Subject: Sheet router for small workshops

Hello,

We sell tools to cabinet makers and sign shops, and we want a three-axis CNC router gantry table that cuts parts from whole 1,220 x 2,440 mm sheets. Our buyers work alone or in pairs and put it together themselves from a kit. We expect to sell 300 a year. It has to be cheap: price decides before looks or speed.

The bit must cut right through a sheet and pass round all four edges. Blocks 120 mm thick must go under the moving parts. Feed is 75 mm/s along and across, against 100 N at the bit. Parts should come out within 0.5 mm, and depth should be even to 0.5 mm over the sheet. The bed carries 100 kg, and people slide sheets on from any side, so allow a 500 N shove.

Buyers fit their own router motor: 89 mm body, 6.35 mm collet, 120 V, 1,300 W. The vertical axis must carry 7 kg in all and must not drop when the power goes. Dust leaves through a vacuum hose with a 57 mm cuff. Our controller stands in its own case and drives up to four stepper motors at 48 V, 3 A a phase. Router and motors run from one 120 V, 15 A outlet; the vacuum has its own. We want an emergency stop on each long side.

The machine gets a bay 2.4 m wide and 4 m long under a 3 m ceiling, in a dry, dusty room. Floors are out by up to 25 mm from foot to foot. No single piece may weigh over 50 kg.

We have saws, a welding bay, lathes, mills and a paint booth. Around us are foundries, moulders, sheet-metal shops, extruders, gear cutters, platers and printing bureaus, and the usual catalogue suppliers.

Regards,
Purchasing

**Design reasoning**

**The sheet stays still**

A bed that carries the sheet past a fixed bridge needs twice the sheet's length, 4.88 m, and the bay is 4 m. So the sheet lies still and a gantry runs along it, a carriage runs across the gantry, and a tower on the carriage holds the vertical slide.

The gantry travels 2,472 mm and the carriage 1,260 mm. The bit's centre passes each end of the sheet by 16 mm and each long edge by 20 mm. At its lower stop the tip is 4 mm below the bed's surface.

**What loads it**

Cutting gives 100 N at the tip. Two worse cases come from mistakes. A blocked plunge can push the tower up with the vertical motor's full 700 N. If one side of the gantry jams, the other motor pushes 224 N at a distance of 1.67 m, a couple of 375 N m.

The 500 N shove may reach the floor through only two feet. Each then takes 250 N, and a 45 degree brace that meets the leg 300 mm up takes 250 x 735 / 435 x 1.41 = 600 N.

**A table that two people can carry**

A welded table is stiff, but its two side beams alone weigh 56 kg. I bolt it instead. The side beams are 50.8 x 152.4 x 3 mm tube, 28 kg each, with six cross members 468 mm apart. Legs and knee braces are small weldments. The heaviest piece is an MDF board: 0.055 m³ x 750 kg/m³ = 41 kg.

M8 bolts through thin tube would crush it, so each runs in a steel sleeve 0.6 mm shorter than the tubing is wide. The sleeve's 49.5 mm² yields at 11.6 kN, so these bolts are tightened to 8 kN and no more.

The bed is 18 mm plywood under 18 mm MDF. The MDF is the part that gets cut, and it is replaced from above. Its screw heads lie 6 mm deep, below the bit's 4 mm.

**Rails and gantry from catalogue channel**

Ground linear guides need machined seats over 2.5 m. Strut channel comes galvanised, cut and punched, and takes sliding nuts anywhere along its mouth, so I use it for rails, gantry, carriage and tower. Acetal wheels on 608 bearings run on the rail tops, and crowned rollers bear on the rails' outer sides.

Each rail rests on a standoff at either end and on five brackets between, at most 505 mm apart. With the carriage at one side, that rail carries some 370 N of the gantry's weight. Taken as one load at mid-span, this would bend a rail with supports a metre apart by 370 x 1,008³ / (48 x 210,000 x 75,000) = 0.5 mm, all that the depth allows. Over 505 mm it is 0.06 mm.

The brackets give more than that. With a wheel on either side of it, one bracket takes some 230 N, 28 mm out from a leg that is free to bend over about 60 mm: 230 x 28² x 60 / (210,000 x 396) = 0.13 mm, or about 0.15 mm with the bend of its foot.

The gantry has two deep beams, 41.3 x 61.9 mm, 520 mm apart, with the router between them. A fore-and-aft cut of 100 N, 230 mm below the beam tops, then only shifts 100 x 230 / 520 = 44 N from one beam to the other. A single beam would have to take that as twist, which open channel resists poorly.

The carriage has four grooved wheels leaning at 45 degrees on the beams' outer top corners, so each wheel both carries and guides. Upright wheels with separate side rollers would need eight. The price is that leaning wheels twist the beams. I estimate that the carriage sinks about 1 mm at mid-span.

Three small rollers hold the carriage down. The gantry stays down by its weight, some 570 N by estimate. A stalled plunge exceeds that, so a wide washer under each X drive catches the rack after 1.75 mm of lift.

**Driving 2.5 m at 75 mm/s**

A screw of 17 mm core over 2.7 m starts to whirl at about 280 rpm, and with 5 mm lead it would have to turn at 900. A rack has no such limit. I use module 1.25 racks and 20-tooth pinions, 78.5 mm a turn. At 75 mm/s the pinion makes 57 rpm and the motor, behind its 3.6:1 gearhead, 206 rpm.

One motor on one side would leave up to 100 N x 1.49 m to guide rollers only 384 mm apart, 388 N on each. So the gantry has a motor on each side, each with its own home switch to square it. With one across and one vertical, that uses the controller's four outputs.

Each gearhead gives 2.8 N m, or 224 N at the pinion when holding. I count on 150 N when running. With the bit at one edge, the nearer X motor takes 89 N of the 100.

The geared motors swing on plates, and springs press the pinions into the racks to take out backlash. On X the spring gives 166 x 0.88 x 78 mm = 11.4 N m, against 9.0 N m from a stalled tooth.

**A slide that stays up**

A rack here would let 7 kg run down when the power goes. A 12.7 mm Acme screw of 2.54 mm lead has a lead angle of 4 degrees and holds by friction. A 0.98 N m motor at 30% efficiency gives about 700 N.

The slide runs on two 20 mm hardened rods with four ball bushings, 157 mm apart in height. Each sits in a slit seat whose screw closes out the play. The rods' bores are H7, each pair finished in one set-up, because rods out of parallel would bind.

**Making 300 a year**

- Flat and bent fittings are laser cut and folded, with no tooling. Most flat ones are 6 mm and bent ones 5 mm.
- Tubes and angles are sawn and drilled in jigs.
- Blocks that hold bearings, rods or axles are milled from aluminium.
- Wheels are turned, tread and bearing seat in one chucking, so that they run true.
- Racks are cut in stress-relieved C45 bar.
- The dust shoe and its brush ring are printed in PETG, since 300 a year would hardly repay moulds.

Motors, bearings, bushings, lead screw, springs, switches and channel are bought.

**Leads and hose**

A drag chain for each long axis would add cost. Instead the leads hang in a loop between the gantry and a clamp on the table at the middle of the travel. Those for the carriage climb a mast and cross to the carriage on a glass-fibre strip that bends as the carriage moves. The hose is strapped to the same mast. In-line plugs let a motor be changed without rewiring.

**Putting it together**

Table first, then rails with their racks, then bed, gantry frame and X drives. The tower is built on the bench, where the bushings are adjusted, and goes on with the carriage. Mast and leads follow, and last the machine skims its own bed. For service, a handle swings each X pinion out of mesh so that the gantry can be pushed by hand.

**Check against the brief**

- Sheet size, cutting through, passing the edges: met.
- 120 mm blocks: met. The lowest part over the bed, the rear hold-down bracket, clears it by 139 mm.
- 75 mm/s against 100 N: to be tested. The 150 N running thrust is an estimate, to be checked first against the motor's torque curve at 206 rpm.
- Parts within 0.5 mm: to be tested. A quarter step is 0.027 mm, but the flex of the channel frame decides. It has to be worked out at the bit, with the new beams, before release.
- Depth even to 0.5 mm: missed on stiff stock, with about 1 mm of sag. Skimming gives the bed the same curve, so thin sheets that lie flat on it should do better; to be tested. The rails add a dip of 0.06 mm between supports, and their brackets give about 0.15 mm by estimate. The gantry beams must become closed steel tube, which resists twist. Its size has to be worked out so that sag, dip, the brackets' give and the loaded bed's own bend leave the depth even to 0.5 mm, at some cost in weight and price.
- 100 kg on the bed: met. Spread over the sheet, it bends the cross members by about 0.4 mm. Even all on the middle of one, it gives 981 x 1,562 / 4 / 4,100 = 93 N/mm², against a yield of 235.
- Sheets from any side: missed. They slide on from the ends, but along both sides the rails stand 147 mm above the bed, and sheets must be lifted over them. To cure this, the rails and the side beams, whose tops are 64 mm above the bed, must drop below its surface and the gantry stand on taller ends, which costs stiffness and money. Those ends reach 197 mm behind the bit, so even at the front stop they bar 197 - 16 = 181 mm of the sheet's long side: a sheet must go on that much further back and then be pushed forward under the beams. Would loading from the two ends do for your buyers?
- 500 N shove: met for strength; sway to be tested. The weakest section, a foot's M10 stud screwed out 25 mm, takes 250 x 29 / 53 = 137 N/mm² in bending and about 35 from the weight, of the 235 it can bear.
- 7 kg on the slide: met, 69 N, or about 120 N with the slide's own weight on top, against 400 N running. Staying up without power: met, as the screw needs a friction coefficient of 0.07 and acetal on steel has about 0.2.
- Router, controller and 57 mm cuff: met, with 89 mm clamps, four motors of at most 3 A and a 57.3 mm port. The hose has little length to spare at the far left; to be tested.
- One 15 A outlet: to be tested. With everything at full load it is 1,700 W / 120 V = 14.2 A, which leaves little for the losses and power factor of the motor supply. If by its data sheet these take more than the 0.8 A left, the controller needs an efficient supply with power factor correction.
- A stop on each long side: met, at front left and rear right.
- Bay: met by the machine itself, which sweeps 3.28 m by about 2 m. How far the slack hose swings out with the carriage at the far right is to be tested.
- Ceiling: met. The strip cannot rise above about 2.55 m with its leads.
- Floor: met, with 41 mm of adjustment at each foot.
- 50 kg a piece: met, at 41 kg.
- Price: not costed. As it decides, that must be done before release.
- Dusty room: not shown. The bushings have wipers, but racks, rails and lead screw lie open; a run in dust must settle whether they need brushes or covers.
- Built from a kit, alone or in pairs: not shown. A trial build must settle how one person lifts the boards and the gantry frame.

One more weak spot: a jammed gantry side can put 375 / 0.384 = 975 N on one guide roller, which sits 27.5 mm out on its M8 axle. On the screw's core alone that is 975 x 27.5 / 26.5 = 1,010 N/mm², and class 8.8 yields at 640. The axle must become thicker or be held at both ends, and then it needs a crash test.

The model that follows still has the open beams, the M8 roller axles and the high rails and side beams. Please don't release it until the flex at the bit and the price are worked out, the uneven depth and the axles are put right, and the loading from the sides too, unless you confirm that the two ends will do.

design.py (build123d, millimetres) builds the pieces and their assembly, and ends with product, the parts list, where each made piece names the folder of its shop programs. Its other words: bodies: what moves as one, the first standing still; joins: how the copies of a body hold; joints: a tree, each at 0 in the pose drawn; flexible: thin and springy; stops: copies that meet at the end of a range; couples: gears, screws, belts and cables; springs: their two ends; cables: drawn only; order: each copy with the way it comes from, and how far; show: about six seconds of the product at work; bends: pressed aside as the other moves; carries: the load of its use; yearly: how many are made in a year; spec: the ratings, loads, sizes and flows of such a product; drives: what moves each axis; tools: tool points with their payload; tolerances: datums, sizes and fits that matter, by piece. Part 1 of 4:

FILE: design.py
"""Three-axis sheet router: strut channel rails, gantry, carriage and tower on a bolted steel table.

The gantry (axis X) runs along y, the carriage (axis Y) along x, the slide (axis Z) along z.
"""
from collections import defaultdict
from contextlib import contextmanager
from itertools import groupby
from math import atan, cos, degrees, hypot, pi, radians, sin, sqrt, tan
from typing import NamedTuple

from build123d import *


X, Y, Z = Vector(1, 0, 0), Vector(0, 1, 0), Vector(0, 0, 1)
BOTH = (-1, 1)
UPWARD = (Align.CENTER, Align.CENTER, Align.MIN)
DOWNWARD = (Align.CENTER, Align.CENTER, Align.MAX)
PITCH = {4: 0.7, 5: 0.8, 6: 1, 8: 1.25, 10: 1.5, 12: 1}  # M12 x 1 is the thread of the home switches
CLEAR = {4: 4.5, 5: 5.5, 6: 6.6, 8: 9, 10: 11, 12: 12.5}


class Bore(NamedTuple):
    """A hole from its mouth inward; depth is that of the full diameter, or of the thread."""
    at: tuple
    along: Vector
    d: float
    depth: float
    kind: str = "drill"  # drill, ream or tap
    blind: bool = False
    sink: float = 0


class Plate(NamedTuple):
    """A flat piece: corners (x, y, radius) and through holes (x, y, d), about its middle plane."""
    thick: float
    corners: list
    holes: list = []
    bores: list = []


class Angle(NamedTuple):
    """An angle fitting, foot along x and leg along z. Holes: (from the heel, across, d, slot's play)."""
    foot: float
    leg: float
    width: float
    foot_holes: list
    leg_holes: list = []
    bores: list = []


class Clip(NamedTuple):
    """A P-clip: the bore and outer radius of its eye, the eye's distance from the screw, and its tab."""
    bore: float
    r: float
    reach: float
    width: float
    thick: float
    screw: int


def oblong(length, width, radius):
    return [(-length / 2, -width / 2, radius), (length / 2, -width / 2, radius),
            (length / 2, width / 2, radius), (-length / 2, width / 2, radius)]


def symmetric(right_half):
    return right_half + [(-x, *rest) for x, *rest in reversed(right_half)]


def square_of(side, x=0, y=0):
    return [(x + i * side / 2, y + j * side / 2) for i in BOTH for j in BOTH]


# ---------------------------------------------------------------- sizes

# 1-5/8 inch strut channel, square and deep, with its standard slots and fittings
STRUT, DEEP, WALL, MOUTH, LIP = 41.3, 61.9, 2.5, 22.2, 7.2
HALF = STRUT / 2
STRUT_R = (STRUT - MOUTH) / 4
SLOT_W, SLOT_L, SLOT_PITCH = 14.3, 28.6, 50.8
FLAT = 6
BENT = 5  # bent fittings are a millimetre thinner than flat ones
BEND_R = 5
LEAD_IN = 0.8  # on the diameter, at the mouths of seats and the ends of rods

MODULE, PRESSURE_ANGLE, BACKLASH = 1.25, 20, 0.06
TOOTH = pi * MODULE
RACK = 12.7
RACK_TEETH = {"X": 706, "Y": 422}
RACK_L = {axis: teeth * TOOTH for axis, teeth in RACK_TEETH.items()}
RACK_BACK = RACK - MODULE
RACK_DROP = 11.5
RACK_SCREWS = {"X": [(k - 3.5) * 385 for k in range(8)], "Y": [(k - 4) * 196 for k in range(9)]}
RACK_BORES = {axis: [Bore((s, -RACK_BACK, 0), Y, 4, 6.6, "tap", True) for s in places] for axis, places in RACK_SCREWS.items()}
RACK_HOLE, KEY_HOLE = 5, 9  # the second takes a rack screw's head, and the driver with it
RACK_PLAYS = (6, 6, 6, 0, 6, 6, 6, 6)  # one round hole places a rack along its rail, the others are slots
PINION_TEETH, PINION_W, HUB_D, HUB_L = 20, 14, 21.5, 18
PINION_R = MODULE * PINION_TEETH / 2
SET_SCREW_Z = PINION_W / 2 + 8
PINION_BORES = [Bore((HUB_D / 2, 0, SET_SCREW_Z), -X, 5, 7, "tap")]

# Geared stepper: NEMA 34 motor on a 90 mm gearhead with four M6 on a 104 circle
GEARHEAD, GEARHEAD_L, FLANGE_L, STATOR, STATOR_L, CAP_L = 90, 50, 10, 85, 54, 14
GEAR_HOLES, GEAR_OFFSET, GEAR_BOSS = 104 / sqrt(2), 18, 36
SHAFT_D, SHAFT_L, SHAFT_FLAT = 12, 38, 5

# Table
LENGTH = 3048
BEAM_W, BEAM_H, BEAM_WALL = 50.8, 152.4, 3
BEAM_IN, BEAM_TOP = 787, 860
BEAM_X, BEAM_OUT = BEAM_IN + BEAM_W / 2, BEAM_IN + BEAM_W
BEAM_Z, BEAM_UNDER = BEAM_TOP - BEAM_H / 2, BEAM_TOP - BEAM_H
TUBE_W, TUBE_H = 25.4, 50.8
TUBE_WALL, LEG_WALL, BRACE_WALL = 2.5, 2, 1.6
CROSS_TOP, CROSS_PITCH = 760, 468
CROSS_Z, CROSS_L = CROSS_TOP - TUBE_H / 2, 2 * (BEAM_IN - FLAT)
CROSS_YS = [(k - 2.5) * CROSS_PITCH for k in range(6)]
TAB_BOLT, TABLE_BOLT_L = 26, 80
CRUSH_SLEEVE, SLEEVE_HOLE = (12, 9, BEAM_W - 0.6), 12.2  # a through bolt nips its tube and comes tight on the sleeve
RIVET_NUTS = {4: (6, 11), 6: (9, 16), 8: (11, 19), 10: (13, 21)}  # hole and length
LEG, FOOT_H, FOOT_T = 50.8, 4, 10
BRACE_Y = CROSS_YS[4] + TUBE_W
LEG_Y = BRACE_Y + TUBE_W / 2
LEG_TOP, LEG_BOTTOM = BEAM_UNDER - FLAT, FOOT_H + FOOT_T
KNEE, KNEE_WALL, KNEE_L, KNEE_Z = 55, 5, 110, 300
KNEE_BOLT_Y, KNEE_BOLT_Z = 13, 33
CAP_BOLT, PAD_BOLT_X, PAD_BOLT_Y, LONG_BRACE_X = 45, -14, 38, 10
CROSS_BRACE_L = (CROSS_TOP - 1 - KNEE_Z) * sqrt(2)
LONG_BRACE_L = (LEG_TOP - KNEE_Z) * sqrt(2)
BRACE_BOLT_X = BEAM_IN - KNEE_WALL - (CROSS_Z - KNEE_Z)
PAD_Y = LEG_Y + LEG / 2 + KNEE_WALL + LEG_TOP - KNEE_Z

# Bed: 49 x 97 inch panels
BOARD_W, BOARD_L, BOARD_T, STRIP_W = 1245, 2464, 18, 51
SPOIL_X, STRIP_X = STRIP_W / 2, -BOARD_W / 2
BED_TOP = CROSS_TOP + 2 * BOARD_T
BED_BOLT_X = 520
SPOIL_SCREWS = [(s * 570, (k - 1.5) * 790) for s in BOTH for k in range(4)]
STRIP_SCREWS = [(13, (k - 3.5) * 338) for k in range(8)]
BED_SCREWS = [(STRIP_X + x, y) for x, y in STRIP_SCREWS] + [(SPOIL_X + x, y) for x, y in SPOIL_SCREWS]
SCREW_SUNK = 6  # the heads lie deeper than the bit can reach

# Rails
RAIL_OUT = 889
RAIL_X, RAIL_IN = RAIL_OUT - HALF, RAIL_OUT - STRUT
RAIL_UNDER, RAIL_TOP = BEAM_TOP + STRUT, BEAM_TOP + 2 * STRUT
STANDOFF_L, STANDOFF_Y = 104, LENGTH / 2 - HALF
STANDOFF_X = RAIL_OUT - STANDOFF_L / 2
BRACKET_YS, BRACKET_BOLT_ZS = (-1000, -495, 0, 495, 1000), (792, 830)

# Gantry
GANTRY_L, GANTRY_FRONT, GANTRY_PITCH, GANTRY_UNDER = 1880, -100, 520, 960
GANTRY_TOP = GANTRY_UNDER + DEEP
FRONT_Y = GANTRY_FRONT + HALF
MID_Y, REAR_Y = FRONT_Y + GANTRY_PITCH / 2, FRONT_Y + GANTRY_PITCH
END_X, END_L = 742 + HALF, GANTRY_PITCH + STRUT
END_TOP = GANTRY_UNDER - FLAT
END_UNDER = END_TOP - STRUT
GUSSET_UP, GUSSET_DOWN = (0, 51), (45, 90)
X_FORWARD, X_TRAVEL, Y_TRAVEL, Z_DOWN, Z_TRAVEL = 1500, 2472, 1260, 74, 150  # the bit passes all four edges of the spoil board
BUFFER_D, BUFFER_L, SHORT_BUFFER_L, BUFFER_STUD = 20, 25, 10, 8
STOP_W, STOP_BOLTS, STOP_BUFFER = 82, (40, 104), 21
STOP_COLUMN = STOP_W / 2 - HALF
STOP_YS = (X_FORWARD - LENGTH / 2 + STRUT + BUFFER_L + BENT, X_FORWARD - X_TRAVEL + LENGTH / 2 - STRUT - BUFFER_L)
SWITCH_L, SWITCH_NUT, SWITCH_GAP, FLAG_X = 55, 4, 2, 758
Y_RACK_X, Y_RACK_UNDER = -45, GANTRY_TOP - RACK_DROP - RACK / 2
RACK_STRIP_L, RACK_STRIP_H, RACK_STRIP_DROP = 1600, 48, 44  # the Y rack comes on a strip that is screwed to the beam from outside

# Wheels, each on one 608 bearing; hold-down rollers are bare 626 bearings
B608, B626 = (8, 12.5, 22, 7), (6, 10.2, 19, 6)  # bore, inner ring, outside, width
BEARING_D, BEARING_W = B608[2:]
TYRE_SEAT, TYRE_LEDGE = BEARING_D - 0.08, 19
TYRE_BARB = [(TYRE_SEAT, 0), (BEARING_D - 0.6, 0.6), (BEARING_D - 0.6, 1), (BEARING_D + 0.6, 2.2)]  # diameter, height over the bearing
WHEEL_D, WHEEL_W = 38, 14
ROLLER_D, ROLLER_W, ROLLER_END = 42, 28, 32
SHEAVE_D, SHEAVE_ROOT, SHEAVE_W, GROOVE_R = 34, 30, 12, 5
SHORT_SPACER, LONG_SPACER, ROLLER_SPACER = (12, 8.2, 10), (12, 8.2, 20), (12, 8.2, 24)  # outside, bore, length
BLOCK_X = RAIL_OUT + ROLLER_D / 2
BLOCK_W, BLOCK_L, BLOCK_FOOT, BLOCK_RISE, BLOCK_SHOULDER = 56, 84, 10, 14, HALF + 0.2
WHEEL_Y = 68  # at the front stop, wheels and rollers still have 12 mm of rail before them
WHEEL_Z = RAIL_TOP + WHEEL_D / 2 - GANTRY_UNDER

# Motor plates, ground to thickness; their springs hold 1.25 times what pushes a stalled pinion out of mesh
PIVOT_D, PIVOT_FLANGE_D, PIVOT_FLANGE, PIVOT_L, PIVOT_PLAY = 36, 48, 4, FLAT + 0.2, 0.06
SPRING_L, SPRING_D, SPRING_WIRE, HOOK_HOLE, HOOK_WEB = 100, 16, 2.2, 8, 6
HOOK_R = SPRING_D / 2 - SPRING_WIRE
HOOK_REACH = HOOK_HOLE / 2 + sqrt(HOOK_R ** 2 - (FLAT / 2) ** 2)
HOOK_EDGE = HOOK_HOLE / 2 + HOOK_WEB
X_PINION_X, X_PINION_Y, X_PIVOT, HUB_HOLE = RAIL_IN - RACK_BACK - PINION_R, 165, 76, 30
BASE_BOLT_YS = (-65, 138)
ANCHOR_X, ANCHOR_Y, ANCHOR_H, ANCHOR_EYE = 746, 120, 55, 39
ANCHOR_SCREWS = [(s * 11, 28) for s in BOTH]
ANCHOR_WEB = ANCHOR_H - ANCHOR_EYE - SLOT_W / 2
ANCHOR_HOOK_Y = ANCHOR_Y + sqrt(HOOK_R ** 2 - (ANCHOR_WEB / 2) ** 2)
ANCHOR_HOOK_Z = ANCHOR_H - ANCHOR_WEB / 2
X_HOOK_Y = ANCHOR_HOOK_Y + sqrt(SPRING_L ** 2 - (ANCHOR_HOOK_Z - FLAT / 2) ** 2)
SWING = degrees((HUB_HOLE - HUB_D) / 2 / X_PIVOT)
X_HANDLE, HOLD_OUT = 120, (-10, -66)  # 65 N on the handle swings an X pinion clear, and a 6 mm pin through plate and base keeps it so

# A keeper on each X pivot bolt runs 1.75 below the rack: a blocked plunge can lift neither rollers nor pinion off
KEEPER, KEEPER_SLEEVE = (34, 11, 3), (16, 11, 31)

# Carriage; sizes across it count from its middle
CARRIAGE_X = 21
BAR_L, MEMBER_L, MEMBER_UNDER = 6 * SLOT_PITCH, 16 * SLOT_PITCH, 1031
MEMBER_X, MEMBER_TOP = BAR_L / 2 - HALF, MEMBER_UNDER + STRUT
BAR_GAP, BAR_TOP, BAR_BOLT = 10, MEMBER_UNDER - BENT, 51
HEAVY_WASHER = (25, 10.5, 4)  # bridges a slot
BAR_Y = GANTRY_PITCH / 2 + STRUT + BAR_GAP
MEMBER_Y = MID_Y - BAR_Y - HALF + MEMBER_L / 2
SHEAVE_X, TAB_W, TAB_END, TAB_HOLE, NECK_Y = 49, 41, 13, 8.4, -52
SHEAVE_REACH = (STRUT_R + SHEAVE_ROOT / 2) / sqrt(2)
AXLE_REACH = (BEARING_W / 2 + LONG_SPACER[2]) / sqrt(2)
TAB_HOLE_Y = HALF + BAR_GAP + STRUT_R - SHEAVE_REACH - AXLE_REACH
TAB_HOLE_Z = GANTRY_TOP - BAR_TOP - STRUT_R + SHEAVE_REACH - AXLE_REACH
TAB_CORNER_Y = TAB_HOLE_Y + TAB_HOLE_Z - BENT
TAB_BEND_Y = TAB_CORNER_Y - (BEND_R + BENT) * tan(pi / 8)
Y_STOP_X, Y_STOP_BOLTS, Y_BUFFER_Z = Y_TRAVEL / 2 + BAR_L / 2 + SHORT_BUFFER_L, (27, 62), 1048
Y_PINION_X, Y_PINION_Y = -224, FRONT_Y + HALF + WALL + RACK_BACK + PINION_R
Y_PIVOT = (-MEMBER_X - Y_PINION_X, 3)
Y_HOOK, ARM_BOLT_YS = (59, 105), (143, 190)
MOTOR_SPACER = (12, 6.6, 9)
HANGER_Y, HANGER_BOLT, HANGER_NUT, HANGER_WING, REAR_HANGER_X = -40.5, 27, 5.2, 40, 30

# Tower
TOWER_Y, UPRIGHT_X, UPRIGHT_L, UPRIGHT_Z = 110, 70, 10 * SLOT_PITCH, 1227
TALL_BOLTS, TALL_FOOT_BOLT, BACK_ANGLE_Y = (35, 80), MEMBER_X - UPRIGHT_X - HALF, 233
STAY_SPAN = hypot(BACK_ANGLE_Y - TOWER_Y - HALF, TALL_BOLTS[1] - TALL_BOLTS[0])
FOOT_Z, HEAD_Z, BLOCK_T, BLOCK_SCREW_X, SMALL_SCREW_X, SMALL_SCREW_Z = 992, 1406, 20, 24, 36, -5
SCREW_Y, ROD_X, ROD_D, STEM_X, EAR_X = 173, 45, 20, 42, 62  # the rods are h6 shafting, as ball bushings ask
ROD_POSITION = 0.025  # tolerance zone of the bores that hold the rods and their bushings
ROD_L = HEAD_Z - FOOT_Z + BLOCK_T
STRAP_W, STRAP_DEPTH = 86, 58
NEMA23, NEMA23_HOLES, NEMA23_PILOT, NEMA23_SHAFT, Z_MOTOR_L, Z_MOTOR_FLANGE = 57.2, 47.14, 38.1, 6.35, 51, 5
TOWER_SPACER = (10, 5.5, 45)
COUPLING_D, COUPLING_L, COUPLING_Z = 25, 28, 11.5
SCREW_D, SCREW_LEAD, SCREW_TURNS = 12.7, 2.54, 126  # 1/2-10 Acme
NUT_FLANGE, NUT_L = 5, 52
NUT_HOLES = [(15 * cos(radians(a)), 15 * sin(radians(a))) for a in (0, 120, 240)]
RETAINER_SCREW, BEARING_LEDGE, NIP = 17, 18, 0.3  # the bearings stand proud, so that the retainer clamps them
HEAD_BACK, Z_SWITCH_X, Z_SWITCH_DROP, Z_BRACKET_SCREW, FLAG_DROP = 52, 36, 46, 10, 10

# Slide; router, clamps and dust shoe stand behind it
SLIDE_UNDER = FOOT_Z + BLOCK_T / 2 + BUFFER_L + Z_DOWN
BACK_TOP = HEAD_Z - BLOCK_T / 2 - BUFFER_L - (Z_TRAVEL - Z_DOWN)
SLIDE_H, SLIDE_T, WAIST, WAIST_ZS = 128, 40, 33, (40, 96)
SLIDE_MID = sum(WAIST_ZS) / 2
HORN_X, HORN_ZS, BUFFER_ROOM, NUT_ROOM = 72, (-16, BACK_TOP - SLIDE_UNDER), 17, 26
# Four sealed ball bushings 20 x 32 x 45, 157 apart; a screw across each slit seat closes the bushing until its play is gone
BUSH_D, BUSH_L, BUSH_PLAY, SEAT_SLIT, SEAT_SCREW_X = 32, 45, 0.005, 3, 66.5
# Each bushing lies between the floor of its seat and a DIN 472 circlip 32 x 1.2 in that standard's groove
CIRCLIP_D, CIRCLIP_T, CIRCLIP_GROOVE, CIRCLIP_LAND = 33.7, 1.2, 1.3, 2.7
CIRCLIP_W, CIRCLIP_LUG, CIRCLIP_EYE, CIRCLIP_GAP = 3.2, 4.8, 2.5, 7
BUSH_SUNK = CIRCLIP_LAND + CIRCLIP_GROOVE
BUSH_ZS = (HORN_ZS[0] + BUSH_SUNK + BUSH_L / 2, HORN_ZS[1] - BUSH_SUNK - BUSH_L / 2)
COVER_W, COVER_H, COVER_T, COVER_SCREW_X, COVER_TAB_X, COVER_TAB_ZS = 79, 120, 3, 27, 47, (34, 46)
BACK_HALF, BACK_T = 47, 20
BACK_SCREWS = [(s * 16, z) for s in BOTH for z in (15, 100)]
BACK_Y = SLIDE_T / 2 + BACK_T / 2
TOOL_X = SPOIL_X  # the router stands as far right of the carriage's middle as the spoil board lies of the table's
TOOL_Y, TOOL_TIP, BIT_D, ROUTER_D, ROUTER_UNDER, ROUTER_L = 264, 866, 6.35, 89, 930, 120
CLAMP_ZS, CLAMP_T, CLAMP_R, CLAMP_SCREW_X = (955, 1038), 20, 57, 33
CLAMP_BACK = TOOL_Y - SCREW_Y - SLIDE_T / 2 - BACK_T
CLAMP_SLIT, CLAMP_EAR, PINCH_Y = 8, 18, 69

# Dust shoe: a plate under the lower clamp, and a brush ring on magnets that pulls off to bare the collet
SHOE_TOP = CLAMP_ZS[0] - CLAMP_T / 2
SHOE_R, SHOE_T, PORT_Y, PORT_R = 67, 6, 112, 38
PORT_D, PORT_WALL, PORT_H, PORT_SLIT, BAND_W, BAND_T = 57.3, 2.4, 25, 19, 9, 0.7
SHOE_SCREWS = [(51 * cos(radians(a)), 51 * sin(radians(a))) for a in (-10, 50, 130, 190)]
RING, BRUSH_BACK_W, BRUSH_BACK_H, BRISTLES, GLUE_GAP = 11, 4, 5, 1.5, 0.1
BRUSH_H = SHOE_TOP - SHOE_T - RING - TOOL_TIP  # the bristles end level with the bit's tip
MAGNET_D, MAGNET_H, PEG_D, PEG_H, PEG_HOLE = 6, 3, 5, 4, 6
RING_R, RING_PORT_R = SHOE_R - RING / 2, PORT_R - RING / 2
MAGNETS = [(x + r * cos(radians(a)), s * r * sin(radians(a))) for s in BOTH for r, x, a in ((RING_R, 0, 125), (RING_PORT_R, PORT_Y, 70))]
PEGS = [(0, s * RING_R) for s in BOTH]

# Mast, cable stay and hose
MAST_W, MAST_RISE, MAST_R, MAST_ARC, MAST_TIP, MAST_HEEL = 38, 491, 475, 40, 50, 17
MAST_L = MAST_RISE + radians(MAST_ARC) * (MAST_R + BENT / 2) + MAST_TIP
MAST_PITCH, MAST_HOLE = 152.4, 5  # a row of holes, of which the lowest is tapped for the gantry's earth stud
CABLE_STAY_L, TOP_TIE, MAST_TIES, STAY_TIE, TAPE_Z, TAPE_W, TIE_W, HOSE_STRAP_W = 440, 36, (1330, 1480), 1462, 1392, 70, 4.8, 48
STAY_BEVEL, STAY_BEVEL_ANGLE = 2, 15  # the leads run over this bevel from the stay's face to the bow
STAY_EARTH, BOND_EARTH, SLIDE_EARTH = 135, 117, 140  # earth studs on the stay, for carriage and slide, and on the slide
# A glass-fibre bow, clamped to stay and mast, carries the leads between them; over the whole of Y
# it stays above the stay's top and bends to no less than 180 radius
BOW_T, BOW_GRIP, BOW_STUB, BOW_SCREWS, BOW_CLAMP_T, BOW_TIE = 2, 44, 40, (11, 33), 3, 32
HOSE_D, HOSE_ROOT, HOSE_BORE, HOSE_PITCH, CUFF_D = 60, 54, 51, 10, 57
HOSE_AT, HOSE_SKEW, HOSE_OFFSET = 27, 11, (27, 50)
HOSE_TAIL = [(170, 0), (75, 20), (55, 0)]  # lengths and turns from the strap on
HOSE_LOOP = [(50, 9), (350, -37), (520, 181), (335, -37), (115, 20), (660, 45), (70, 0)]  # reaches the shoe over the whole of Y

# Leads, and their in-line plugs (diameter, length when mated)
MOTOR_LEAD, SWITCH_LEAD, CORD, EARTH_WIRE = 7, 4, 8, 4.5
LEAD_Z, BEAM_LANE = 990, 8
PLUGS = {"Motor plug": (18, 64), "Router plug": (24, 84)}
PLUG_OFF, SWITCH_PLUG_THREAD, SWITCH_PLUG_H, SWITCH_PLUG_ARM = 1.5, 6, 19, 28

# Sockets on the outside of the right beam, with a stud for each earth wire
SOCKET_Y, SOCKET_Z, SOCKET_PITCH, SOCKET_D, SOCKET_L, SOCKET_OUT = -90, 735, 43, 28, 45, 47
SOCKETS = ("Signal", "Motor", "Mains")  # from the lowest up
SOCKET_BOLT, SOCKET_BOLT_ZS, EARTH_ZS = 27, (-12, 54), {"supply stud": 36, "gantry stud": 21, "carriage stud": 6}
LOCK_WASHER, LUG_T, LUG_L, LUG_R = 0.5, 0.8, 18, 3.2

# The loop of leads to the gantry hangs between two clamped rubber guards; the table's is at the middle of the travel
GUARD, GUARD_RISE = (30, 22, 60), 15  # the bore is that of the close-laid leads, so the clip squeezes the guard onto them
LEAD_CLIP, LOOP_CLIP = Clip(SWITCH_LEAD, 3.5, 10, 10, 2, 4), Clip(GUARD[0] - 0.6, 18, 27, 20, 3, 8)
LOOP_BOLT_YS, LOOP_TOP_Z, LOOP_END_Z, LOOP_LOW = (40, WHEEL_Y), 855, 750, 85
LOOP_MID = sum(LOOP_BOLT_YS) / 2
LOOP_END_Y = FRONT_Y + LOOP_MID + X_TRAVEL / 2 - X_FORWARD

# A stop button outside the front left corner and one outside the rear right, both away from the loop
BUTTON_Y, BUTTON_Z, BUTTON_DROP, BUTTON_BOX, BUTTON_SCREW, BUTTON_EAR = 1270, 728, 20, 68, 41, 4
CLIP_YS, CLIP_Z, CROSS_CLIP_XS, CLIPPED_MEMBER = (1080, 690, 300), 765, (-680, 0, 680), 2


# ---------------------------------------------------------------- outlines and holes

END_TAB = Plate(FLAT, oblong(78, TUBE_H + 1, 2), [(s * TAB_BOLT, 0, CLEAR[8]) for s in BOTH])
LEG_CAP = Plate(FLAT, oblong(LEG, 120, 3), [(0, s * CAP_BOLT, CLEAR[8]) for s in BOTH])
BRACE_PAD = Plate(FLAT, oblong(LEG, 104, 3), [(PAD_BOLT_X, s * PAD_BOLT_Y, CLEAR[8]) for s in BOTH])
FOOT_PLATE = Plate(FOOT_T, oblong(LEG - 2, LEG - 2, 4), bores=[Bore((0, 0, FOOT_T / 2), -Z, 10, FOOT_T, "tap")])
STANDOFF_PLATE = Plate(FOOT_T, oblong(30, 34, 2), [(0, 0, CLEAR[8])])  # lies on the lips inside a standoff
RACK_STRIP = Plate(WALL, symmetric([(RACK_STRIP_L / 2, RACK / 2 - RACK_STRIP_H, 3), (RACK_STRIP_L / 2, RACK / 2, 3)]),
                   [hole for s in RACK_SCREWS["Y"] for hole in ((s, 0, RACK_HOLE), (s, RACK_DROP - RACK_STRIP_DROP, CLEAR[6]))])
LOOP_DROP = GANTRY_UNDER + WHEEL_Z - LOOP_TOP_Z
LOOP_HANGER = Plate(BENT, [(26, 12, 4), (-26, 12, 4), (-26, -50, 20), (-42, 20 - LOOP_DROP, 10), (-42, -14 - LOOP_DROP, 6), (26, -14 - LOOP_DROP, 6)],
                    [(y - LOOP_MID, 0, CLEAR[8]) for y in LOOP_BOLT_YS] + [(0, -LOOP_DROP, CLEAR[8])])
GUSSET = Plate(FLAT, [(-HALF, -HALF, 2), (72, -HALF, 2), (72, HALF, 2), (HALF, 108, 2), (-HALF, 108, 2)],
               [(s, 0, CLEAR[10]) for s in GUSSET_UP] + [(0, s, CLEAR[10]) for s in GUSSET_DOWN])

# The drive plates have their origin on the pinion's axis
BASE_X, ARM_X, ARM_Y = END_X - X_PINION_X, ANCHOR_X - X_PINION_X, X_HOOK_Y + HOOK_REACH - X_PINION_Y
HELD_OUT = (Vector(HOLD_OUT) - Y * X_PIVOT).rotate(Axis.Z, -SWING) + Y * X_PIVOT
DRIVE_BASE = Plate(
    FLAT, [(BASE_X - HALF, -82, 3), (0, -82, 3), (30, -45, 3), (30, 120, 3), (0, 155, 3), (BASE_X - HALF, 155, 3),
           (BASE_X - HALF, 70, 3), (ARM_X + 8, 70, 3), (ARM_X + 8, 2, 3),  # room for the spring's loop
           (ARM_X - HALF, 2, 3), (ARM_X - HALF, -45, 3), (BASE_X - HALF, -45, 3)],
    [(0, 0, HUB_HOLE), (0, X_PIVOT, CLEAR[10]), (HELD_OUT.X, HELD_OUT.Y, CLEAR[6])]
    + [(BASE_X, y, CLEAR[10]) for y in BASE_BOLT_YS]
    + [(x - 3, y, 18) for x, y in square_of(GEAR_HOLES, x=GEAR_OFFSET) if x < 0],  # room for the tips of the motor screws
    [Bore((ARM_X + x, ANCHOR_Y + y - X_PINION_Y, FLAT / 2), -Z, 6, FLAT, "tap") for x, y in ANCHOR_SCREWS])
X_MOTOR_PLATE = Plate(
    FLAT, [(-31, -46, 20), (-22, -X_HANDLE, 10), (2, -X_HANDLE, 10), (8, -46, 8), (65, -46, 5), (65, 46, 10),
           (30, X_PIVOT + 30, 25), (-30, X_PIVOT + 30, 25),
           (ARM_X - 12, ARM_Y + 14, 8), (ARM_X - 12, ARM_Y - HOOK_EDGE, 5), (-31, ARM_Y - HOOK_EDGE, 8)],
    [(0, 0, GEAR_BOSS + 0.5), (0, X_PIVOT, PIVOT_D), (ARM_X, ARM_Y, HOOK_HOLE), (*HOLD_OUT, CLEAR[6])],
    [Bore((x, y, FLAT / 2), -Z, 6, FLAT, "tap") for x, y in square_of(GEAR_HOLES, x=GEAR_OFFSET)])
Y_MOTOR_PLATE = Plate(
    FLAT, [(-46, -31, 5), (Y_PIVOT[0] + 28, -31, 24), (Y_PIVOT[0] + 28, 30, 24), (76, 80, 10), (76, 117, 2),
           (Y_HOOK[0] - HOOK_EDGE, 117, 5), (Y_HOOK[0] - HOOK_EDGE, 65, 8), (-46, 65, 5)],
    [(0, 0, GEAR_BOSS + 0.5), (*Y_PIVOT, PIVOT_D), (*Y_HOOK, HOOK_HOLE)],
    [Bore((x, y, FLAT / 2), -Z, 6, FLAT, "tap") for x, y in square_of(GEAR_HOLES, y=GEAR_OFFSET)])
ARM_HOOK_X = Y_HOOK[0] - 2 * HOOK_REACH - SPRING_L
ARM_FINGER_X = 76 + 113 * sin(radians(SWING))  # ends the motor plate's swing
SPRING_ARM = Plate(
    FLAT, [(ARM_HOOK_X - 11, 93, 4), (ARM_HOOK_X + HOOK_EDGE, 93, 4), (ARM_HOOK_X + HOOK_EDGE, 125, 5), (ARM_FINGER_X, 125, 3),
           (ARM_FINGER_X, 104, 3), (Y_PIVOT[0] + HALF, 104, 3), (Y_PIVOT[0] + HALF, 208, 3), (Y_PIVOT[0] - HALF, 208, 3),
           (Y_PIVOT[0] - HALF, 148, 10), (ARM_HOOK_X - 11, 148, 15)],
    [(ARM_HOOK_X, Y_HOOK[1], HOOK_HOLE)] + [(Y_PIVOT[0], y, CLEAR[10]) for y in ARM_BOLT_YS])

# The flat part of a wheel bracket, about the carriage's corner bolt
BRACKET_CORNERS = [(-BAR_BOLT - HALF, -HALF, 2), (-HALF, -HALF, 3), (-5, NECK_Y, 3), (SHEAVE_X + TAB_W / 2, NECK_Y, 3),
                   (SHEAVE_X + TAB_W / 2, TAB_BEND_Y), (SHEAVE_X - TAB_W / 2, TAB_BEND_Y),
                   (SHEAVE_X - TAB_W / 2, TAB_BEND_Y - 3, 2.5), (HALF, TAB_BEND_Y - 3, 2.5), (HALF, HALF, 2), (-BAR_BOLT - HALF, HALF, 2)]
BRACKET_HOLES = [(0, 0, CLEAR[10]), (-BAR_BOLT, 0, CLEAR[10])]

CROSS_PLATE = Plate(FLAT, oblong(2 * UPRIGHT_X + STRUT, STRUT, 2),
                    [(s * x, z, CLEAR[m]) for s in BOTH for x, z, m in ((UPRIGHT_X, 0, 10), (BLOCK_SCREW_X, 0, 8), (SMALL_SCREW_X, SMALL_SCREW_Z, 4))])
TOWER_STAY = Plate(FLAT, oblong(STAY_SPAN + 32, 32, 12), [(s * STAY_SPAN / 2, 0, CLEAR[10]) for s in BOTH])


def mast_face(s):
    """The mast's outer face at a distance from its foot: x runs on along the bar, z through it."""
    angle = min(max(s - MAST_RISE, 0) / (MAST_R + BENT / 2), radians(MAST_ARC))
    along, inward = Vector(cos(angle), 0, sin(angle)), Vector(-sin(angle), 0, cos(angle))
    straight = s - MAST_RISE - angle * (MAST_R + BENT / 2)
    return Plane(X * MAST_RISE + (Z - inward) * (MAST_R + BENT) + along * straight, x_dir=along, z_dir=inward)


MAST_HOLES = [(s - MAST_HEEL, 0, CLEAR[10]) for s in TALL_BOLTS]
MAST_BORES = [Bore(tuple(mast_face(s).origin), mast_face(s).z_dir, d, BENT, kind) for s, d, kind in (
    *[(s, d, "drill") for s, _, d in MAST_HOLES], (MAST_PITCH, 4, "tap"), *[(k * MAST_PITCH, MAST_HOLE, "drill") for k in range(2, 6)],
    *[(MAST_L - s, 6, "tap") for s in BOW_SCREWS])]
CABLE_STAY = Plate(BENT, oblong(CABLE_STAY_L, MAST_W, 6), [(x - CABLE_STAY_L / 2, y, d) for x, y, d in MAST_HOLES],
                   [Bore((x - CABLE_STAY_L / 2, 0, BENT / 2), -Z, 4, BENT, "tap") for x in (BOND_EARTH, STAY_EARTH)]
                   + [Bore((CABLE_STAY_L / 2 - s, 0, BENT / 2), -Z, 6, BENT, "tap") for s in BOW_SCREWS])
BOW_HOLES = [(-s, 0, CLEAR[6]) for s in BOW_SCREWS]
BOW_CLAMP = Plate(BOW_CLAMP_T, [(x - BOW_GRIP / 2, y, r) for x, y, r in oblong(BOW_GRIP, MAST_W, 3)], BOW_HOLES)

# A grommet fills a beam's end; the walls squeeze its two notches onto the leads
GROMMET_TOP, GROMMET_UNDER, GROMMET_HALF = GANTRY_TOP - WALL - LEAD_Z + 0.5, GANTRY_UNDER + LIP - LEAD_Z - 0.5, HALF - WALL + 1
GROMMET = Plate(8, [(GROMMET_HALF, GROMMET_UNDER, 2), (GROMMET_HALF, GROMMET_TOP, 3), (-GROMMET_HALF, GROMMET_TOP, 3), (-GROMMET_HALF, GROMMET_UNDER, 2)]
                + [corner for x, r in ((-BEAM_LANE, MOTOR_LEAD / 2), (BEAM_LANE, SWITCH_LEAD / 2))
                   for corner in ((x - r, GROMMET_UNDER), (x - r, r, r - 0.5), (x + r, r, r - 0.5), (x + r, GROMMET_UNDER))])
RETAINER = Plate(BENT, oblong(50, 30, 10), [(0, 0, BEARING_LEDGE + 1)] + [(s * RETAINER_SCREW, 0, 5) for s in BOTH])
SWITCH_BRACKET = Plate(BENT, symmetric([(13, -Z_SWITCH_DROP - 13, 6), (19, -BLOCK_T / 2, 3), (19, BLOCK_T / 2, 3)]),
                       [(0, -Z_SWITCH_DROP, CLEAR[12])] + [(s * Z_BRACKET_SCREW, 0, CLEAR[6]) for s in BOTH])
SLIDE_COVER = Plate(COVER_T, symmetric(
    [(COVER_W / 2, -COVER_H / 2, 2)]
    + [corner for low, high in ((-COVER_TAB_ZS[1], -COVER_TAB_ZS[0]), COVER_TAB_ZS)
       for corner in ((COVER_W / 2, low, 2), (COVER_TAB_X, low, 2), (COVER_TAB_X, high, 2), (COVER_W / 2, high, 2))]
    + [(COVER_W / 2, COVER_H / 2, 2)]), [(s * COVER_SCREW_X, 0, CLEAR[4]) for s in BOTH])
SLIDE_PLATE = Plate(BACK_T, [(x, z - SLIDE_UNDER, r) for x, z, r in (
                        (-BACK_HALF, SHOE_TOP, 3), (TOOL_X + BACK_HALF, SHOE_TOP, 3), (TOOL_X + BACK_HALF, CLAMP_ZS[1] + CLAMP_T / 2, 10),
                        (BACK_HALF, SLIDE_UNDER, 30), (BACK_HALF, BACK_TOP, 3), (-BACK_HALF, BACK_TOP, 3))],
                    [(x, z, CLEAR[6]) for x, z in BACK_SCREWS]
                    + [(TOOL_X + s * CLAMP_SCREW_X, z - SLIDE_UNDER, CLEAR[6]) for s in BOTH for z in CLAMP_ZS],
                    [Bore((Z_SWITCH_X, BACK_TOP - FLAG_DROP - SLIDE_UNDER, BACK_T / 2), -Z, 6, BACK_T, "tap"),
                     Bore((0, SLIDE_EARTH, BACK_T / 2), -Z, 4, BACK_T, "tap")])

RAIL_BRACKET = Angle(48, 126, 38, [(RAIL_X - BEAM_OUT, 0, CLEAR[10], 3)],
                     [(RAIL_UNDER - z, 0, CLEAR[8], 3) for z in BRACKET_BOLT_ZS])
STOP_PLATE = Angle(STOP_YS[0] - GANTRY_FRONT, 32, STOP_W, [(s, k * STOP_COLUMN, CLEAR[12], 0) for s in STOP_BOLTS for k in BOTH],
                   bores=[Bore((0, k * STOP_COLUMN, STOP_BUFFER), X, 6, BENT, "tap") for k in BOTH])
SPRING_ANCHOR = Angle(46, ANCHOR_H, STRUT, [(y, x, CLEAR[6], 0) for x, y in ANCHOR_SCREWS], [(ANCHOR_EYE, 0, SLOT_W, 0)])
CARRIAGE_STOP = Angle(78, 38, 22, [(s, 0, CLEAR[8], 0) for s in Y_STOP_BOLTS])
TALL_ANGLE = Angle(TALL_FOOT_BOLT + HALF, 105, STRUT, [(TALL_FOOT_BOLT, 0, CLEAR[10], 2)], [(s, 0, CLEAR[10], 0) for s in TALL_BOLTS])
HANGER = Angle(44, 49, 38, [(HANGER_BOLT, 0, CLEAR[10], 0)], [(35, 0, CLEAR[6], 5)])
# The pivot hanger's foot has a wing that lies under the Y motor's pivot bolt
PIVOT_HANGER = HANGER._replace(leg=41, foot_holes=[], leg_holes=[(26.5, 0, CLEAR[6], 3)])
WING_CORNERS = [(13, -HANGER.width / 2), (13, -25, 2.5), (0, -25, 2), (0, -HANGER_WING - 15, 2), (HANGER.foot, -HANGER_WING - 15, 2)]
WING_HOLE = (Y_PINION_Y + Y_PIVOT[1] - HANGER_Y, -HANGER_WING, CLEAR[10])
SOCKET_BRACKET = Angle(44, 72, 130, [(SOCKET_BOLT, -z, CLEAR[8], 0) for z in SOCKET_BOLT_ZS],
                       [(SOCKET_OUT, k * SOCKET_PITCH, SOCKET_D + 0.5, 0) for k in (-1, 0, 1)],
                       [Bore((SOCKET_BOLT, -z, 0), Z, 4, BENT, "tap") for z in EARTH_ZS.values()])
MAST_ANGLE_X = GANTRY_L / 2 - TALL_ANGLE.foot
MAST_X, MAST_Z = MAST_ANGLE_X + 2 * BENT, GANTRY_TOP + MAST_HEEL

# Holes in the backs of the channels (x, y, d), and in their sides (x, side, from the back, d); a slot has its play after these
STANDOFF_HOLES = [(BEAM_X - STANDOFF_X, 0, 18), (RAIL_X - STANDOFF_X, 0, CLEAR[10])]
END_HOLES = [(y - s - MID_Y, 0, CLEAR[10]) for y in STOP_YS for s in STOP_BOLTS]
GANTRY_HOLES = ([(k * (Y_STOP_X + s), 0, CLEAR[8]) for k in BOTH for s in Y_STOP_BOLTS]
                + [(-FLAG_X, 0, CLEAR[8]), (-MAST_ANGLE_X - TALL_FOOT_BOLT, 0, CLEAR[10])])
RAIL_SIDE_HOLES = [(s, side, RACK_DROP, d, play) for s, play in zip(RACK_SCREWS["X"], RACK_PLAYS) for side, d in ((1, RACK_HOLE), (-1, KEY_HOLE))]
GANTRY_KEY_HOLES = [(-Y_RACK_X - s, 1, RACK_DROP, KEY_HOLE) for s in RACK_SCREWS["Y"]]
GANTRY_NUT_HOLES = [(-Y_RACK_X - s, 1, RACK_STRIP_DROP, RIVET_NUTS[6][0]) for s in RACK_SCREWS["Y"]]
UPRIGHT_SIDE_HOLES = [(MEMBER_TOP + s - UPRIGHT_Z, side, HALF, RIVET_NUTS[10][0]) for s in TALL_BOLTS for side in BOTH]
MEMBER_SIDE_HOLES = [(FRONT_Y - MEMBER_Y, side, MEMBER_TOP - Y_BUFFER_Z, CLEAR[6]) for side in BOTH]

SIDE_BEAM_BORES = (
    [Bore((BEAM_W / 2, y + s * TAB_BOLT, CROSS_Z - BEAM_Z), -X, SLEEVE_HOLE, BEAM_W) for y in CROSS_YS for s in BOTH]
    + [Bore((BEAM_W / 2, y, z - BEAM_Z), -X, SLEEVE_HOLE, BEAM_W) for y in BRACKET_YS for z in BRACKET_BOLT_ZS]
    + [Bore((0, s * STANDOFF_Y, BEAM_H / 2), -Z, RIVET_NUTS[8][0], BEAM_WALL) for s in BOTH]
    + [Bore((0, e * LEG_Y + s * CAP_BOLT, -BEAM_H / 2), Z, RIVET_NUTS[8][0], BEAM_WALL) for e in BOTH for s in BOTH]
    + [Bore((PAD_BOLT_X, e * PAD_Y + s * PAD_BOLT_Y, -BEAM_H / 2), Z, RIVET_NUTS[8][0], BEAM_WALL) for e in BOTH for s in BOTH]
    + [Bore((BEAM_W / 2, SOCKET_Y - SOCKET_BOLT, SOCKET_Z + z - BEAM_Z), -X, RIVET_NUTS[8][0], BEAM_WALL) for z in SOCKET_BOLT_ZS]
    + [Bore((BEAM_W / 2, LOOP_END_Y, LOOP_END_Z - BEAM_Z), -X, RIVET_NUTS[8][0], BEAM_WALL)]
    + [Bore((BEAM_W / 2, BUTTON_Y + s * BUTTON_SCREW, BUTTON_Z - BEAM_Z), -X, RIVET_NUTS[4][0], BEAM_WALL) for s in BOTH]
    + [Bore((BEAM_W / 2, y, CLIP_Z - BEAM_Z), -X, RIVET_NUTS[4][0], BEAM_WALL) for y in CLIP_YS])
CROSS_BORES = ([Bore((s * BED_BOLT_X, 0, TUBE_H / 2), -Z, RIVET_NUTS[6][0], TUBE_WALL) for s in BOTH]
               + [Bore((x, TUBE_W / 2, 0), -Y, RIVET_NUTS[4][0], TUBE_WALL) for x in CROSS_CLIP_XS]
               + [Bore((s * BRACE_BOLT_X, -TUBE_W / 2, 0), Y, SLEEVE_HOLE, TUBE_W) for s in BOTH])
LEG_BORES = [Bore((LEG / 2, KNEE_BOLT_Y, KNEE_Z + s * KNEE_BOLT_Z - LEG_BOTTOM), -X, SLEEVE_HOLE, LEG) for s in BOTH]
KNEE_BORES = [Bore((0, KNEE_WALL + LEG / 2 - KNEE_BOLT_Y, s * KNEE_BOLT_Z), X, CLEAR[8], KNEE_WALL) for s in BOTH]
CROSS_BRACE_BORES = [Bore(((CROSS_Z - KNEE_Z) * sqrt(2), 0, TUBE_W / 2), -Z, SLEEVE_HOLE, TUBE_W)]
SPOIL_BORES, STRIP_BORES = (
    [hole for x, y in screws for hole in (
        Bore((x, y, BOARD_T), -Z, 10, SCREW_SUNK - 0.6, blind=True), Bore((x, y, BOARD_T - SCREW_SUNK), -Z, 4.2, BOARD_T - SCREW_SUNK, sink=8))]
    for screws in (SPOIL_SCREWS, STRIP_SCREWS))
BASE_BOARD_BORES = ([Bore((s * BED_BOLT_X, y, BOARD_T), -Z, 7, BOARD_T, sink=13.44) for s in BOTH for y in CROSS_YS]
                    + [Bore((x, y, BOARD_T), -Z, 2.8, BOARD_T) for x, y in BED_SCREWS])

WHEEL_BLOCK_BORES = ([Bore((0, 0, 0), -Z, CLEAR[10], BLOCK_FOOT), Bore((0, WHEEL_Y, BLOCK_RISE), -Z, 8, BLOCK_RISE + BLOCK_FOOT, "tap")]
                     + [Bore((s * BLOCK_W / 2, y, WHEEL_Z), X * -s, 8, 17, "tap", True) for s, ys in ((-1, [WHEEL_Y]), (1, LOOP_BOLT_YS)) for y in ys])

# Head and foot block have their origin on the screw's axis
STEM = [(STEM_X, TOWER_Y - SCREW_Y, 1), (STEM_X, -15, 7), (EAR_X, -15, 4)]
ROD_BORES = ([Bore((s * ROD_X, 0, BLOCK_T / 2), -Z, ROD_D, BLOCK_T, "ream") for s in BOTH]
             + [Bore((s * EAR_X, 0, 0), X * -s, 5, 8, "tap") for s in BOTH]
             + [Bore((s * BLOCK_SCREW_X, TOWER_Y - SCREW_Y, 0), Y, 8, 16, "tap", True) for s in BOTH]
             + [Bore((s * SMALL_SCREW_X, TOWER_Y - SCREW_Y, SMALL_SCREW_Z), Y, 4, 8.5, "tap", True) for s in BOTH])
FOOT_BUFFER_Y = -11
FOOT_BLOCK = Plate(BLOCK_T, symmetric(STEM + [(EAR_X, 14, 4)]),
                   bores=ROD_BORES + [Bore((0, FOOT_BUFFER_Y, BLOCK_T / 2), -Z, 6, 10, "tap", True)])
HEAD_BLOCK = Plate(BLOCK_T, symmetric(STEM + [(EAR_X, HEAD_BACK, 4)]), bores=ROD_BORES + [
    Bore((0, 0, BLOCK_T / 2), -Z, BEARING_LEDGE, BLOCK_T),
    Bore((0, BACK_Y, BLOCK_T / 2), -Z, 6, BLOCK_T, "tap"),
    *[Bore((Z_SWITCH_X + s * Z_BRACKET_SCREW, HEAD_BACK, 0), -Y, 6, 13, "tap", True) for s in BOTH],
    *[Bore((s * RETAINER_SCREW, 0, BLOCK_T / 2), -Z, 4, 8.5, "tap", True) for s in BOTH],
    *[Bore((x, y, BLOCK_T / 2), -Z, 5, 11.5, "tap", True) for x, y in square_of(NEMA23_HOLES)]])

# The slide block lies on its back: y is up in the tower, z toward the front
BUSH_SEATS = [Bore((s * ROD_X, z, 0), Y * -e, BUSH_D, BUSH_SUNK + BUSH_L, sink=BUSH_D + LEAD_IN) for e, z in zip(BOTH, HORN_ZS) for s in BOTH]
CIRCLIP_GROOVES = [Bore((s * ROD_X, z - e * CIRCLIP_LAND, 0), Y * -e, CIRCLIP_D, CIRCLIP_GROOVE) for e, z in zip(BOTH, HORN_ZS) for s in BOTH]
SLIDE_BLOCK = Plate(SLIDE_T, symmetric([
    (BUFFER_ROOM, 0, 6.5), (BUFFER_ROOM, HORN_ZS[0], 1), (HORN_X, HORN_ZS[0], 1), (HORN_X, WAIST_ZS[0], 1), (WAIST, WAIST_ZS[0], 6.5),
    (WAIST, WAIST_ZS[1], 6.5), (HORN_X, WAIST_ZS[1], 1), (HORN_X, HORN_ZS[1], 1), (NUT_ROOM, HORN_ZS[1], 1), (NUT_ROOM, SLIDE_H, 6.5)]), bores=[
    Bore((0, 0, 0), Y, 16, SLIDE_H),
    *[Bore((s * ROD_X, z, 0), Y * -e, ROD_D + 2, abs(z - waist) + 4) for e, z, waist in zip(BOTH, HORN_ZS, WAIST_ZS) for s in BOTH],
    *[Bore((s * SEAT_SCREW_X, z, -SLIDE_T / 2), Z, CLEAR[6], (SLIDE_T - SEAT_SLIT) / 2) for s in BOTH for z in BUSH_ZS],
    *[Bore((s * SEAT_SCREW_X, z, SLIDE_T / 2), -Z, 6, (SLIDE_T - SEAT_SLIT) / 2, "tap") for s in BOTH for z in BUSH_ZS],
    *[Bore((x, SLIDE_H, y), -Y, 4, 8.5, "tap", True) for x, y in NUT_HOLES],
    *[Bore((s * COVER_SCREW_X, SLIDE_MID, SLIDE_T / 2), -Z, 4, 10.5, "tap", True) for s in BOTH],
    *[Bore((x, y, -SLIDE_T / 2), Z, 6, 13.5, "tap", True) for x, y in BACK_SCREWS]])
ROUTER_CLAMP = Plate(CLAMP_T, symmetric([
    (BACK_HALF, -CLAMP_BACK, 3), (CLAMP_R, -22, 20), (CLAMP_R, 24, 30), (CLAMP_EAR, 60, 7), (CLAMP_EAR, PINCH_Y + 8, 2)]), bores=[
    Bore((CLAMP_EAR, PINCH_Y, 0), -X, CLEAR[6], CLAMP_EAR - CLAMP_SLIT / 2),
    Bore((-CLAMP_EAR, PINCH_Y, 0), X, 6, CLAMP_EAR - CLAMP_SLIT / 2, "tap"),
    *[Bore((s * CLAMP_SCREW_X, -CLAMP_BACK, 0), Y, 6, 13.5, "tap", True) for s in BOTH],
    *[Bore((x, y, -CLAMP_T / 2), Z, 4, 11, "tap", True) for x, y in SHOE_SCREWS]])

# Screws: standard, thread, length
SCREWS = {
    "Long strut bolt": ("ISO4017", 10, 30), "Pivot bolt": ("ISO4017", 10, 35), "Button screw": ("ISO7380", 6, 16),
    "Earth screw": ("ISO4762", 4, 6), "Shoe screw": ("ISO4762", 4, 16), "Short bolt": ("ISO4017", 8, 20), "Strut bolt": ("ISO4017", 10, 25),
    "Rack screw": ("ISO4762", 4, 8), "Small screw": ("ISO4762", 4, 12), "Pinch screw": ("ISO4762", 6, 35),
    "Block screw": ("ISO4762", 8, 20), "Wheel axle": ("ISO4762", 8, 30), "Roller axle": ("ISO4762", 8, 45),
    "X motor screw": ("ISO4762", 6, 70), "Y motor screw": ("ISO4762", 6, 75), "Z motor screw": ("ISO4762", 5, 60),
    "Slide screw": ("ISO7380", 6, 30), "Hold down axle": ("ISO7380", 6, 25), "Bed bolt": ("ISO10642", 6, 30),
    "Keeper bolt": ("ISO4017", 10, 65), "Standoff screw": ("ISO4762", 8, 30), "Bow screw": ("ISO7380", 6, 10),
    "Box screw": ("ISO4762", 4, 12), "Wood screw": ("WOOD", 4, 25), "Set screw": ("ISO4026", 5, 6)}
DRY_SCREWS = ("Wood screw", "Earth screw", "Shoe screw", "Box screw")  # all others go in with thread lock

# ---------------------------------------------------------------- features

def outline(corners, holes=(), plane=Plane.XY):
    """A polygon with rounded corners, less round holes (x, y, d) and slots along x (x, y, d, play)."""
    with BuildSketch() as sketch:
        Polygon(*[c[:2] for c in corners], align=None)
        for x, y, radius in (c for c in corners if len(c) == 3):
            fillet(sketch.vertices().sort_by_distance((x, y, 0))[0], radius)
        for x, y, d, *play in holes:
            with Locations((x, y)):
                if any(play):
                    SlotCenterToCenter(play[0], d, mode=Mode.SUBTRACT)
                else:
                    Circle(d / 2, mode=Mode.SUBTRACT)
    return plane * sketch.sketch


def core_depth(hole):
    """How deep the tap drill's full diameter goes."""
    return hole.depth + 1.6 * PITCH[hole.d]


def drill(bores):
    cutters = []
    for hole in bores:
        r = hole.d / 2
        side = [(hole.sink / 2, 0), (r, hole.sink / 2 - r)] if hole.sink else [(r, 0)]
        side += [(r, hole.depth), (0, hole.depth)]
        if hole.blind and hole.kind == "tap":
            core = r - PITCH[hole.d] / 2
            side[-1:] = [(core, hole.depth), (core, core_depth(hole)), (0, core_depth(hole) + 0.6 * core)]
        elif hole.blind:
            side[-1] = (0, hole.depth + 0.6 * r)
        section = outline([(0, 0)] + side, plane=Plane.XZ).face()
        cutters.append(Plane(hole.at, z_dir=hole.along) * Solid.revolve(section, 360, Axis.Z))
    if cutters:
        add(cutters, mode=Mode.SUBTRACT)


def flat_piece(plate):
    with BuildPart() as piece:
        extrude(outline(plate.corners, plate.holes), plate.thick / 2, both=True)
        drill(plate.bores)
    return piece.part


def angle_fitting(angle):
    with BuildPart() as piece:
        section = [(0, 0, BEND_R + BENT), (angle.foot, 0), (angle.foot, BENT), (BENT, BENT, BEND_R), (BENT, angle.leg), (0, angle.leg)]
        extrude(outline(section, plane=Plane.XZ), angle.width / 2, both=True)
        fillet(piece.edges().filter_by(Axis.Z).group_by(Axis.X)[-1] + piece.edges().filter_by(Axis.X).group_by(Axis.Z)[-1], 2)
        for plane, holes in ((Plane.XY, angle.foot_holes), (Plane((BENT, 0, 0), x_dir=Z, z_dir=-X), angle.leg_holes)):
            for along, across, d, play in holes:
                with BuildSketch(plane), Locations((along, across)):
                    SlotCenterToCenter(play, d) if play else Circle(d / 2)
                extrude(amount=BENT, mode=Mode.SUBTRACT)
        drill(angle.bores)
    return piece.part


def slots(length):
    count = round(length / SLOT_PITCH)
    return [((k - (count - 1) / 2) * SLOT_PITCH, 0, SLOT_W, SLOT_L - SLOT_W) for k in range(count)]


def side_bores(side_holes):
    return [Bore((x, side * HALF, z), Y * -side, d, WALL) for x, side, z, d in side_holes]


def channel(length, back_holes=(), side_holes=(), depth=STRUT):
    """Strut channel along x, its back on z = 0 and its mouth up."""
    with BuildPart() as piece:
        inner, lip = STRUT_R - WALL, MOUTH / 2
        with BuildSketch(Plane.YZ):
            with BuildLine():
                FilletPolyline((0, 0), (HALF, 0), (HALF, depth - STRUT_R), radius=STRUT_R)
                CenterArc((HALF - STRUT_R, depth - STRUT_R), STRUT_R, 0, 180)
                Polyline((lip, depth - STRUT_R), (lip, depth - LIP), (lip + WALL, depth - LIP), (lip + WALL, depth - STRUT_R))
                CenterArc((HALF - STRUT_R, depth - STRUT_R), inner, 0, 180)
                FilletPolyline((HALF - WALL, depth - STRUT_R), (HALF - WALL, WALL), (0, WALL), radius=inner)
                mirror(about=Plane.YZ)
            make_face()
        extrude(amount=length / 2, both=True)
        if back_holes:
            with BuildSketch():
                for x, y, d, *play in back_holes:
                    with Locations((x, y)):
                        SlotCenterToCenter(play[0], d) if play else Circle(d / 2)
            extrude(amount=WALL, mode=Mode.SUBTRACT)
        for x, side, z, d, *play in side_holes:
            with BuildSketch(Plane((x, side * HALF, z), x_dir=X, z_dir=Y * -side)):
                SlotCenterToCenter(play[0], d) if any(play) else Circle(d / 2)
            extrude(amount=WALL, mode=Mode.SUBTRACT)
    return piece.part


def tube_section(plane, width, height, wall):
    with BuildSketch(plane) as sketch:
        RectangleRounded(width, height, 2 * wall)
        RectangleRounded(width - 2 * wall, height - 2 * wall, wall, mode=Mode.SUBTRACT)
    return sketch.sketch


def brace(length, bores=()):
    """A tube along x with both ends mitred; +y is its long side."""
    with BuildPart() as piece:
        extrude(tube_section(Plane.YZ.offset(-TUBE_H), TUBE_H, TUBE_W, BRACE_WALL), length + 2 * TUBE_H)
        split(bisect_by=Plane((0, 0, 0), z_dir=X + Y))
        split(bisect_by=Plane((length, 0, 0), z_dir=Y - X))
        drill(bores)
    return piece.part


def panel(width, bores):
    with BuildPart() as piece:
        Box(width, BOARD_L, BOARD_T, align=UPWARD)
        drill(bores)
    return piece.part


def turned(profile):
    """A piece revolved about z from corners (r, z)."""
    with BuildPart() as piece:
        revolve(outline(profile, plane=Plane.XZ), Axis.Z)
    return piece.part


def sleeve(outside, bore, length):
    return turned([(bore / 2, 0), (outside / 2, 0), (outside / 2, length), (bore / 2, length)])


def bearing_seat(width):
    """The bore of a tyre: the bearing is pressed in from +z, past a barb that keeps it there, and stops on a ledge."""
    seat, ledge = TYRE_SEAT / 2, TYRE_LEDGE / 2
    room = [(0, -width / 2), (ledge, -width / 2), (ledge, -BEARING_W / 2), (seat, -BEARING_W / 2),
            *[(d / 2, BEARING_W / 2 + z) for d, z in TYRE_BARB], (TYRE_BARB[-1][0] / 2, width / 2), (0, width / 2)]
    revolve(outline(room, plane=Plane.XZ), Axis.Z, mode=Mode.SUBTRACT)


def egg(inset):
    """The dust shoe's outline, round the router at the origin and the hose port on +x."""
    with BuildSketch() as sketch:
        large, small = SHOE_R - inset, PORT_R - inset
        lean = (large - small) / PORT_Y
        across = sqrt(1 - lean ** 2)
        Circle(large)
        with Locations((PORT_Y, 0)):
            Circle(small)
        Polygon((large * lean, -large * across), (PORT_Y + small * lean, -small * across),
                (PORT_Y + small * lean, small * across), (large * lean, large * across), align=None)
    return sketch.sketch


def ring_band(width):
    """A band along the middle of the brush ring."""
    with BuildSketch() as sketch:
        add(egg((RING - width) / 2))
        add(egg((RING + width) / 2), mode=Mode.SUBTRACT)
    return sketch.sketch


def motor_section(plane, size, holes, notch):
    """A stepper's square stack, its corners hollowed for the mounting screws."""
    with BuildSketch(plane) as sketch:
        Rectangle(size, size)
        with GridLocations(holes + 2 * notch, holes + 2 * notch, 2, 2):
            RectangleRounded(4 * notch, 4 * notch, notch, mode=Mode.SUBTRACT)
    return sketch.sketch


# ---------------------------------------------------------------- made pieces: table

def make_side_beam():
    with BuildPart() as piece:
        extrude(tube_section(Plane.XZ, BEAM_W, BEAM_H, BEAM_WALL), LENGTH / 2, both=True)
        drill(SIDE_BEAM_BORES)
    return piece.part


def make_cross_member():
    with BuildPart() as piece:
        extrude(tube_section(Plane.YZ, TUBE_W, TUBE_H, TUBE_WALL), CROSS_L / 2, both=True)
        drill(CROSS_BORES)
    return piece.part


def make_leg():
    with BuildPart() as piece:
        extrude(tube_section(Plane.XY, LEG, LEG, LEG_WALL), LEG_TOP - LEG_BOTTOM)
        drill(LEG_BORES)
    return piece.part


def make_knee_angle():
    with BuildPart() as piece:
        with BuildSketch():
            Rectangle(KNEE, KNEE_WALL, align=Align.MIN)
            Rectangle(KNEE_WALL, KNEE, align=Align.MIN)
        extrude(amount=KNEE_L / 2, both=True)
        drill(KNEE_BORES)
    return piece.part


def make_cross_brace():
    return brace(CROSS_BRACE_L, CROSS_BRACE_BORES)


def make_long_brace():
    return brace(LONG_BRACE_L)


def make_end_tab():
    return flat_piece(END_TAB)


def make_leg_cap():
    return flat_piece(LEG_CAP)


def make_brace_pad():
    return flat_piece(BRACE_PAD)


def make_foot_plate():
    return flat_piece(FOOT_PLATE)


def make_crush_sleeve():
    return sleeve(*CRUSH_SLEEVE)


def make_base_board():
    return panel(BOARD_W, BASE_BOARD_BORES)


def make_spoil_board():
    return panel(BOARD_W, SPOIL_BORES)


def make_edge_strip():
    return panel(STRIP_W, STRIP_BORES)


def make_standoff_plate():
    return flat_piece(STANDOFF_PLATE)


def make_rail_bracket():
    return angle_fitting(RAIL_BRACKET)


def make_socket_bracket():
    return angle_fitting(SOCKET_BRACKET)
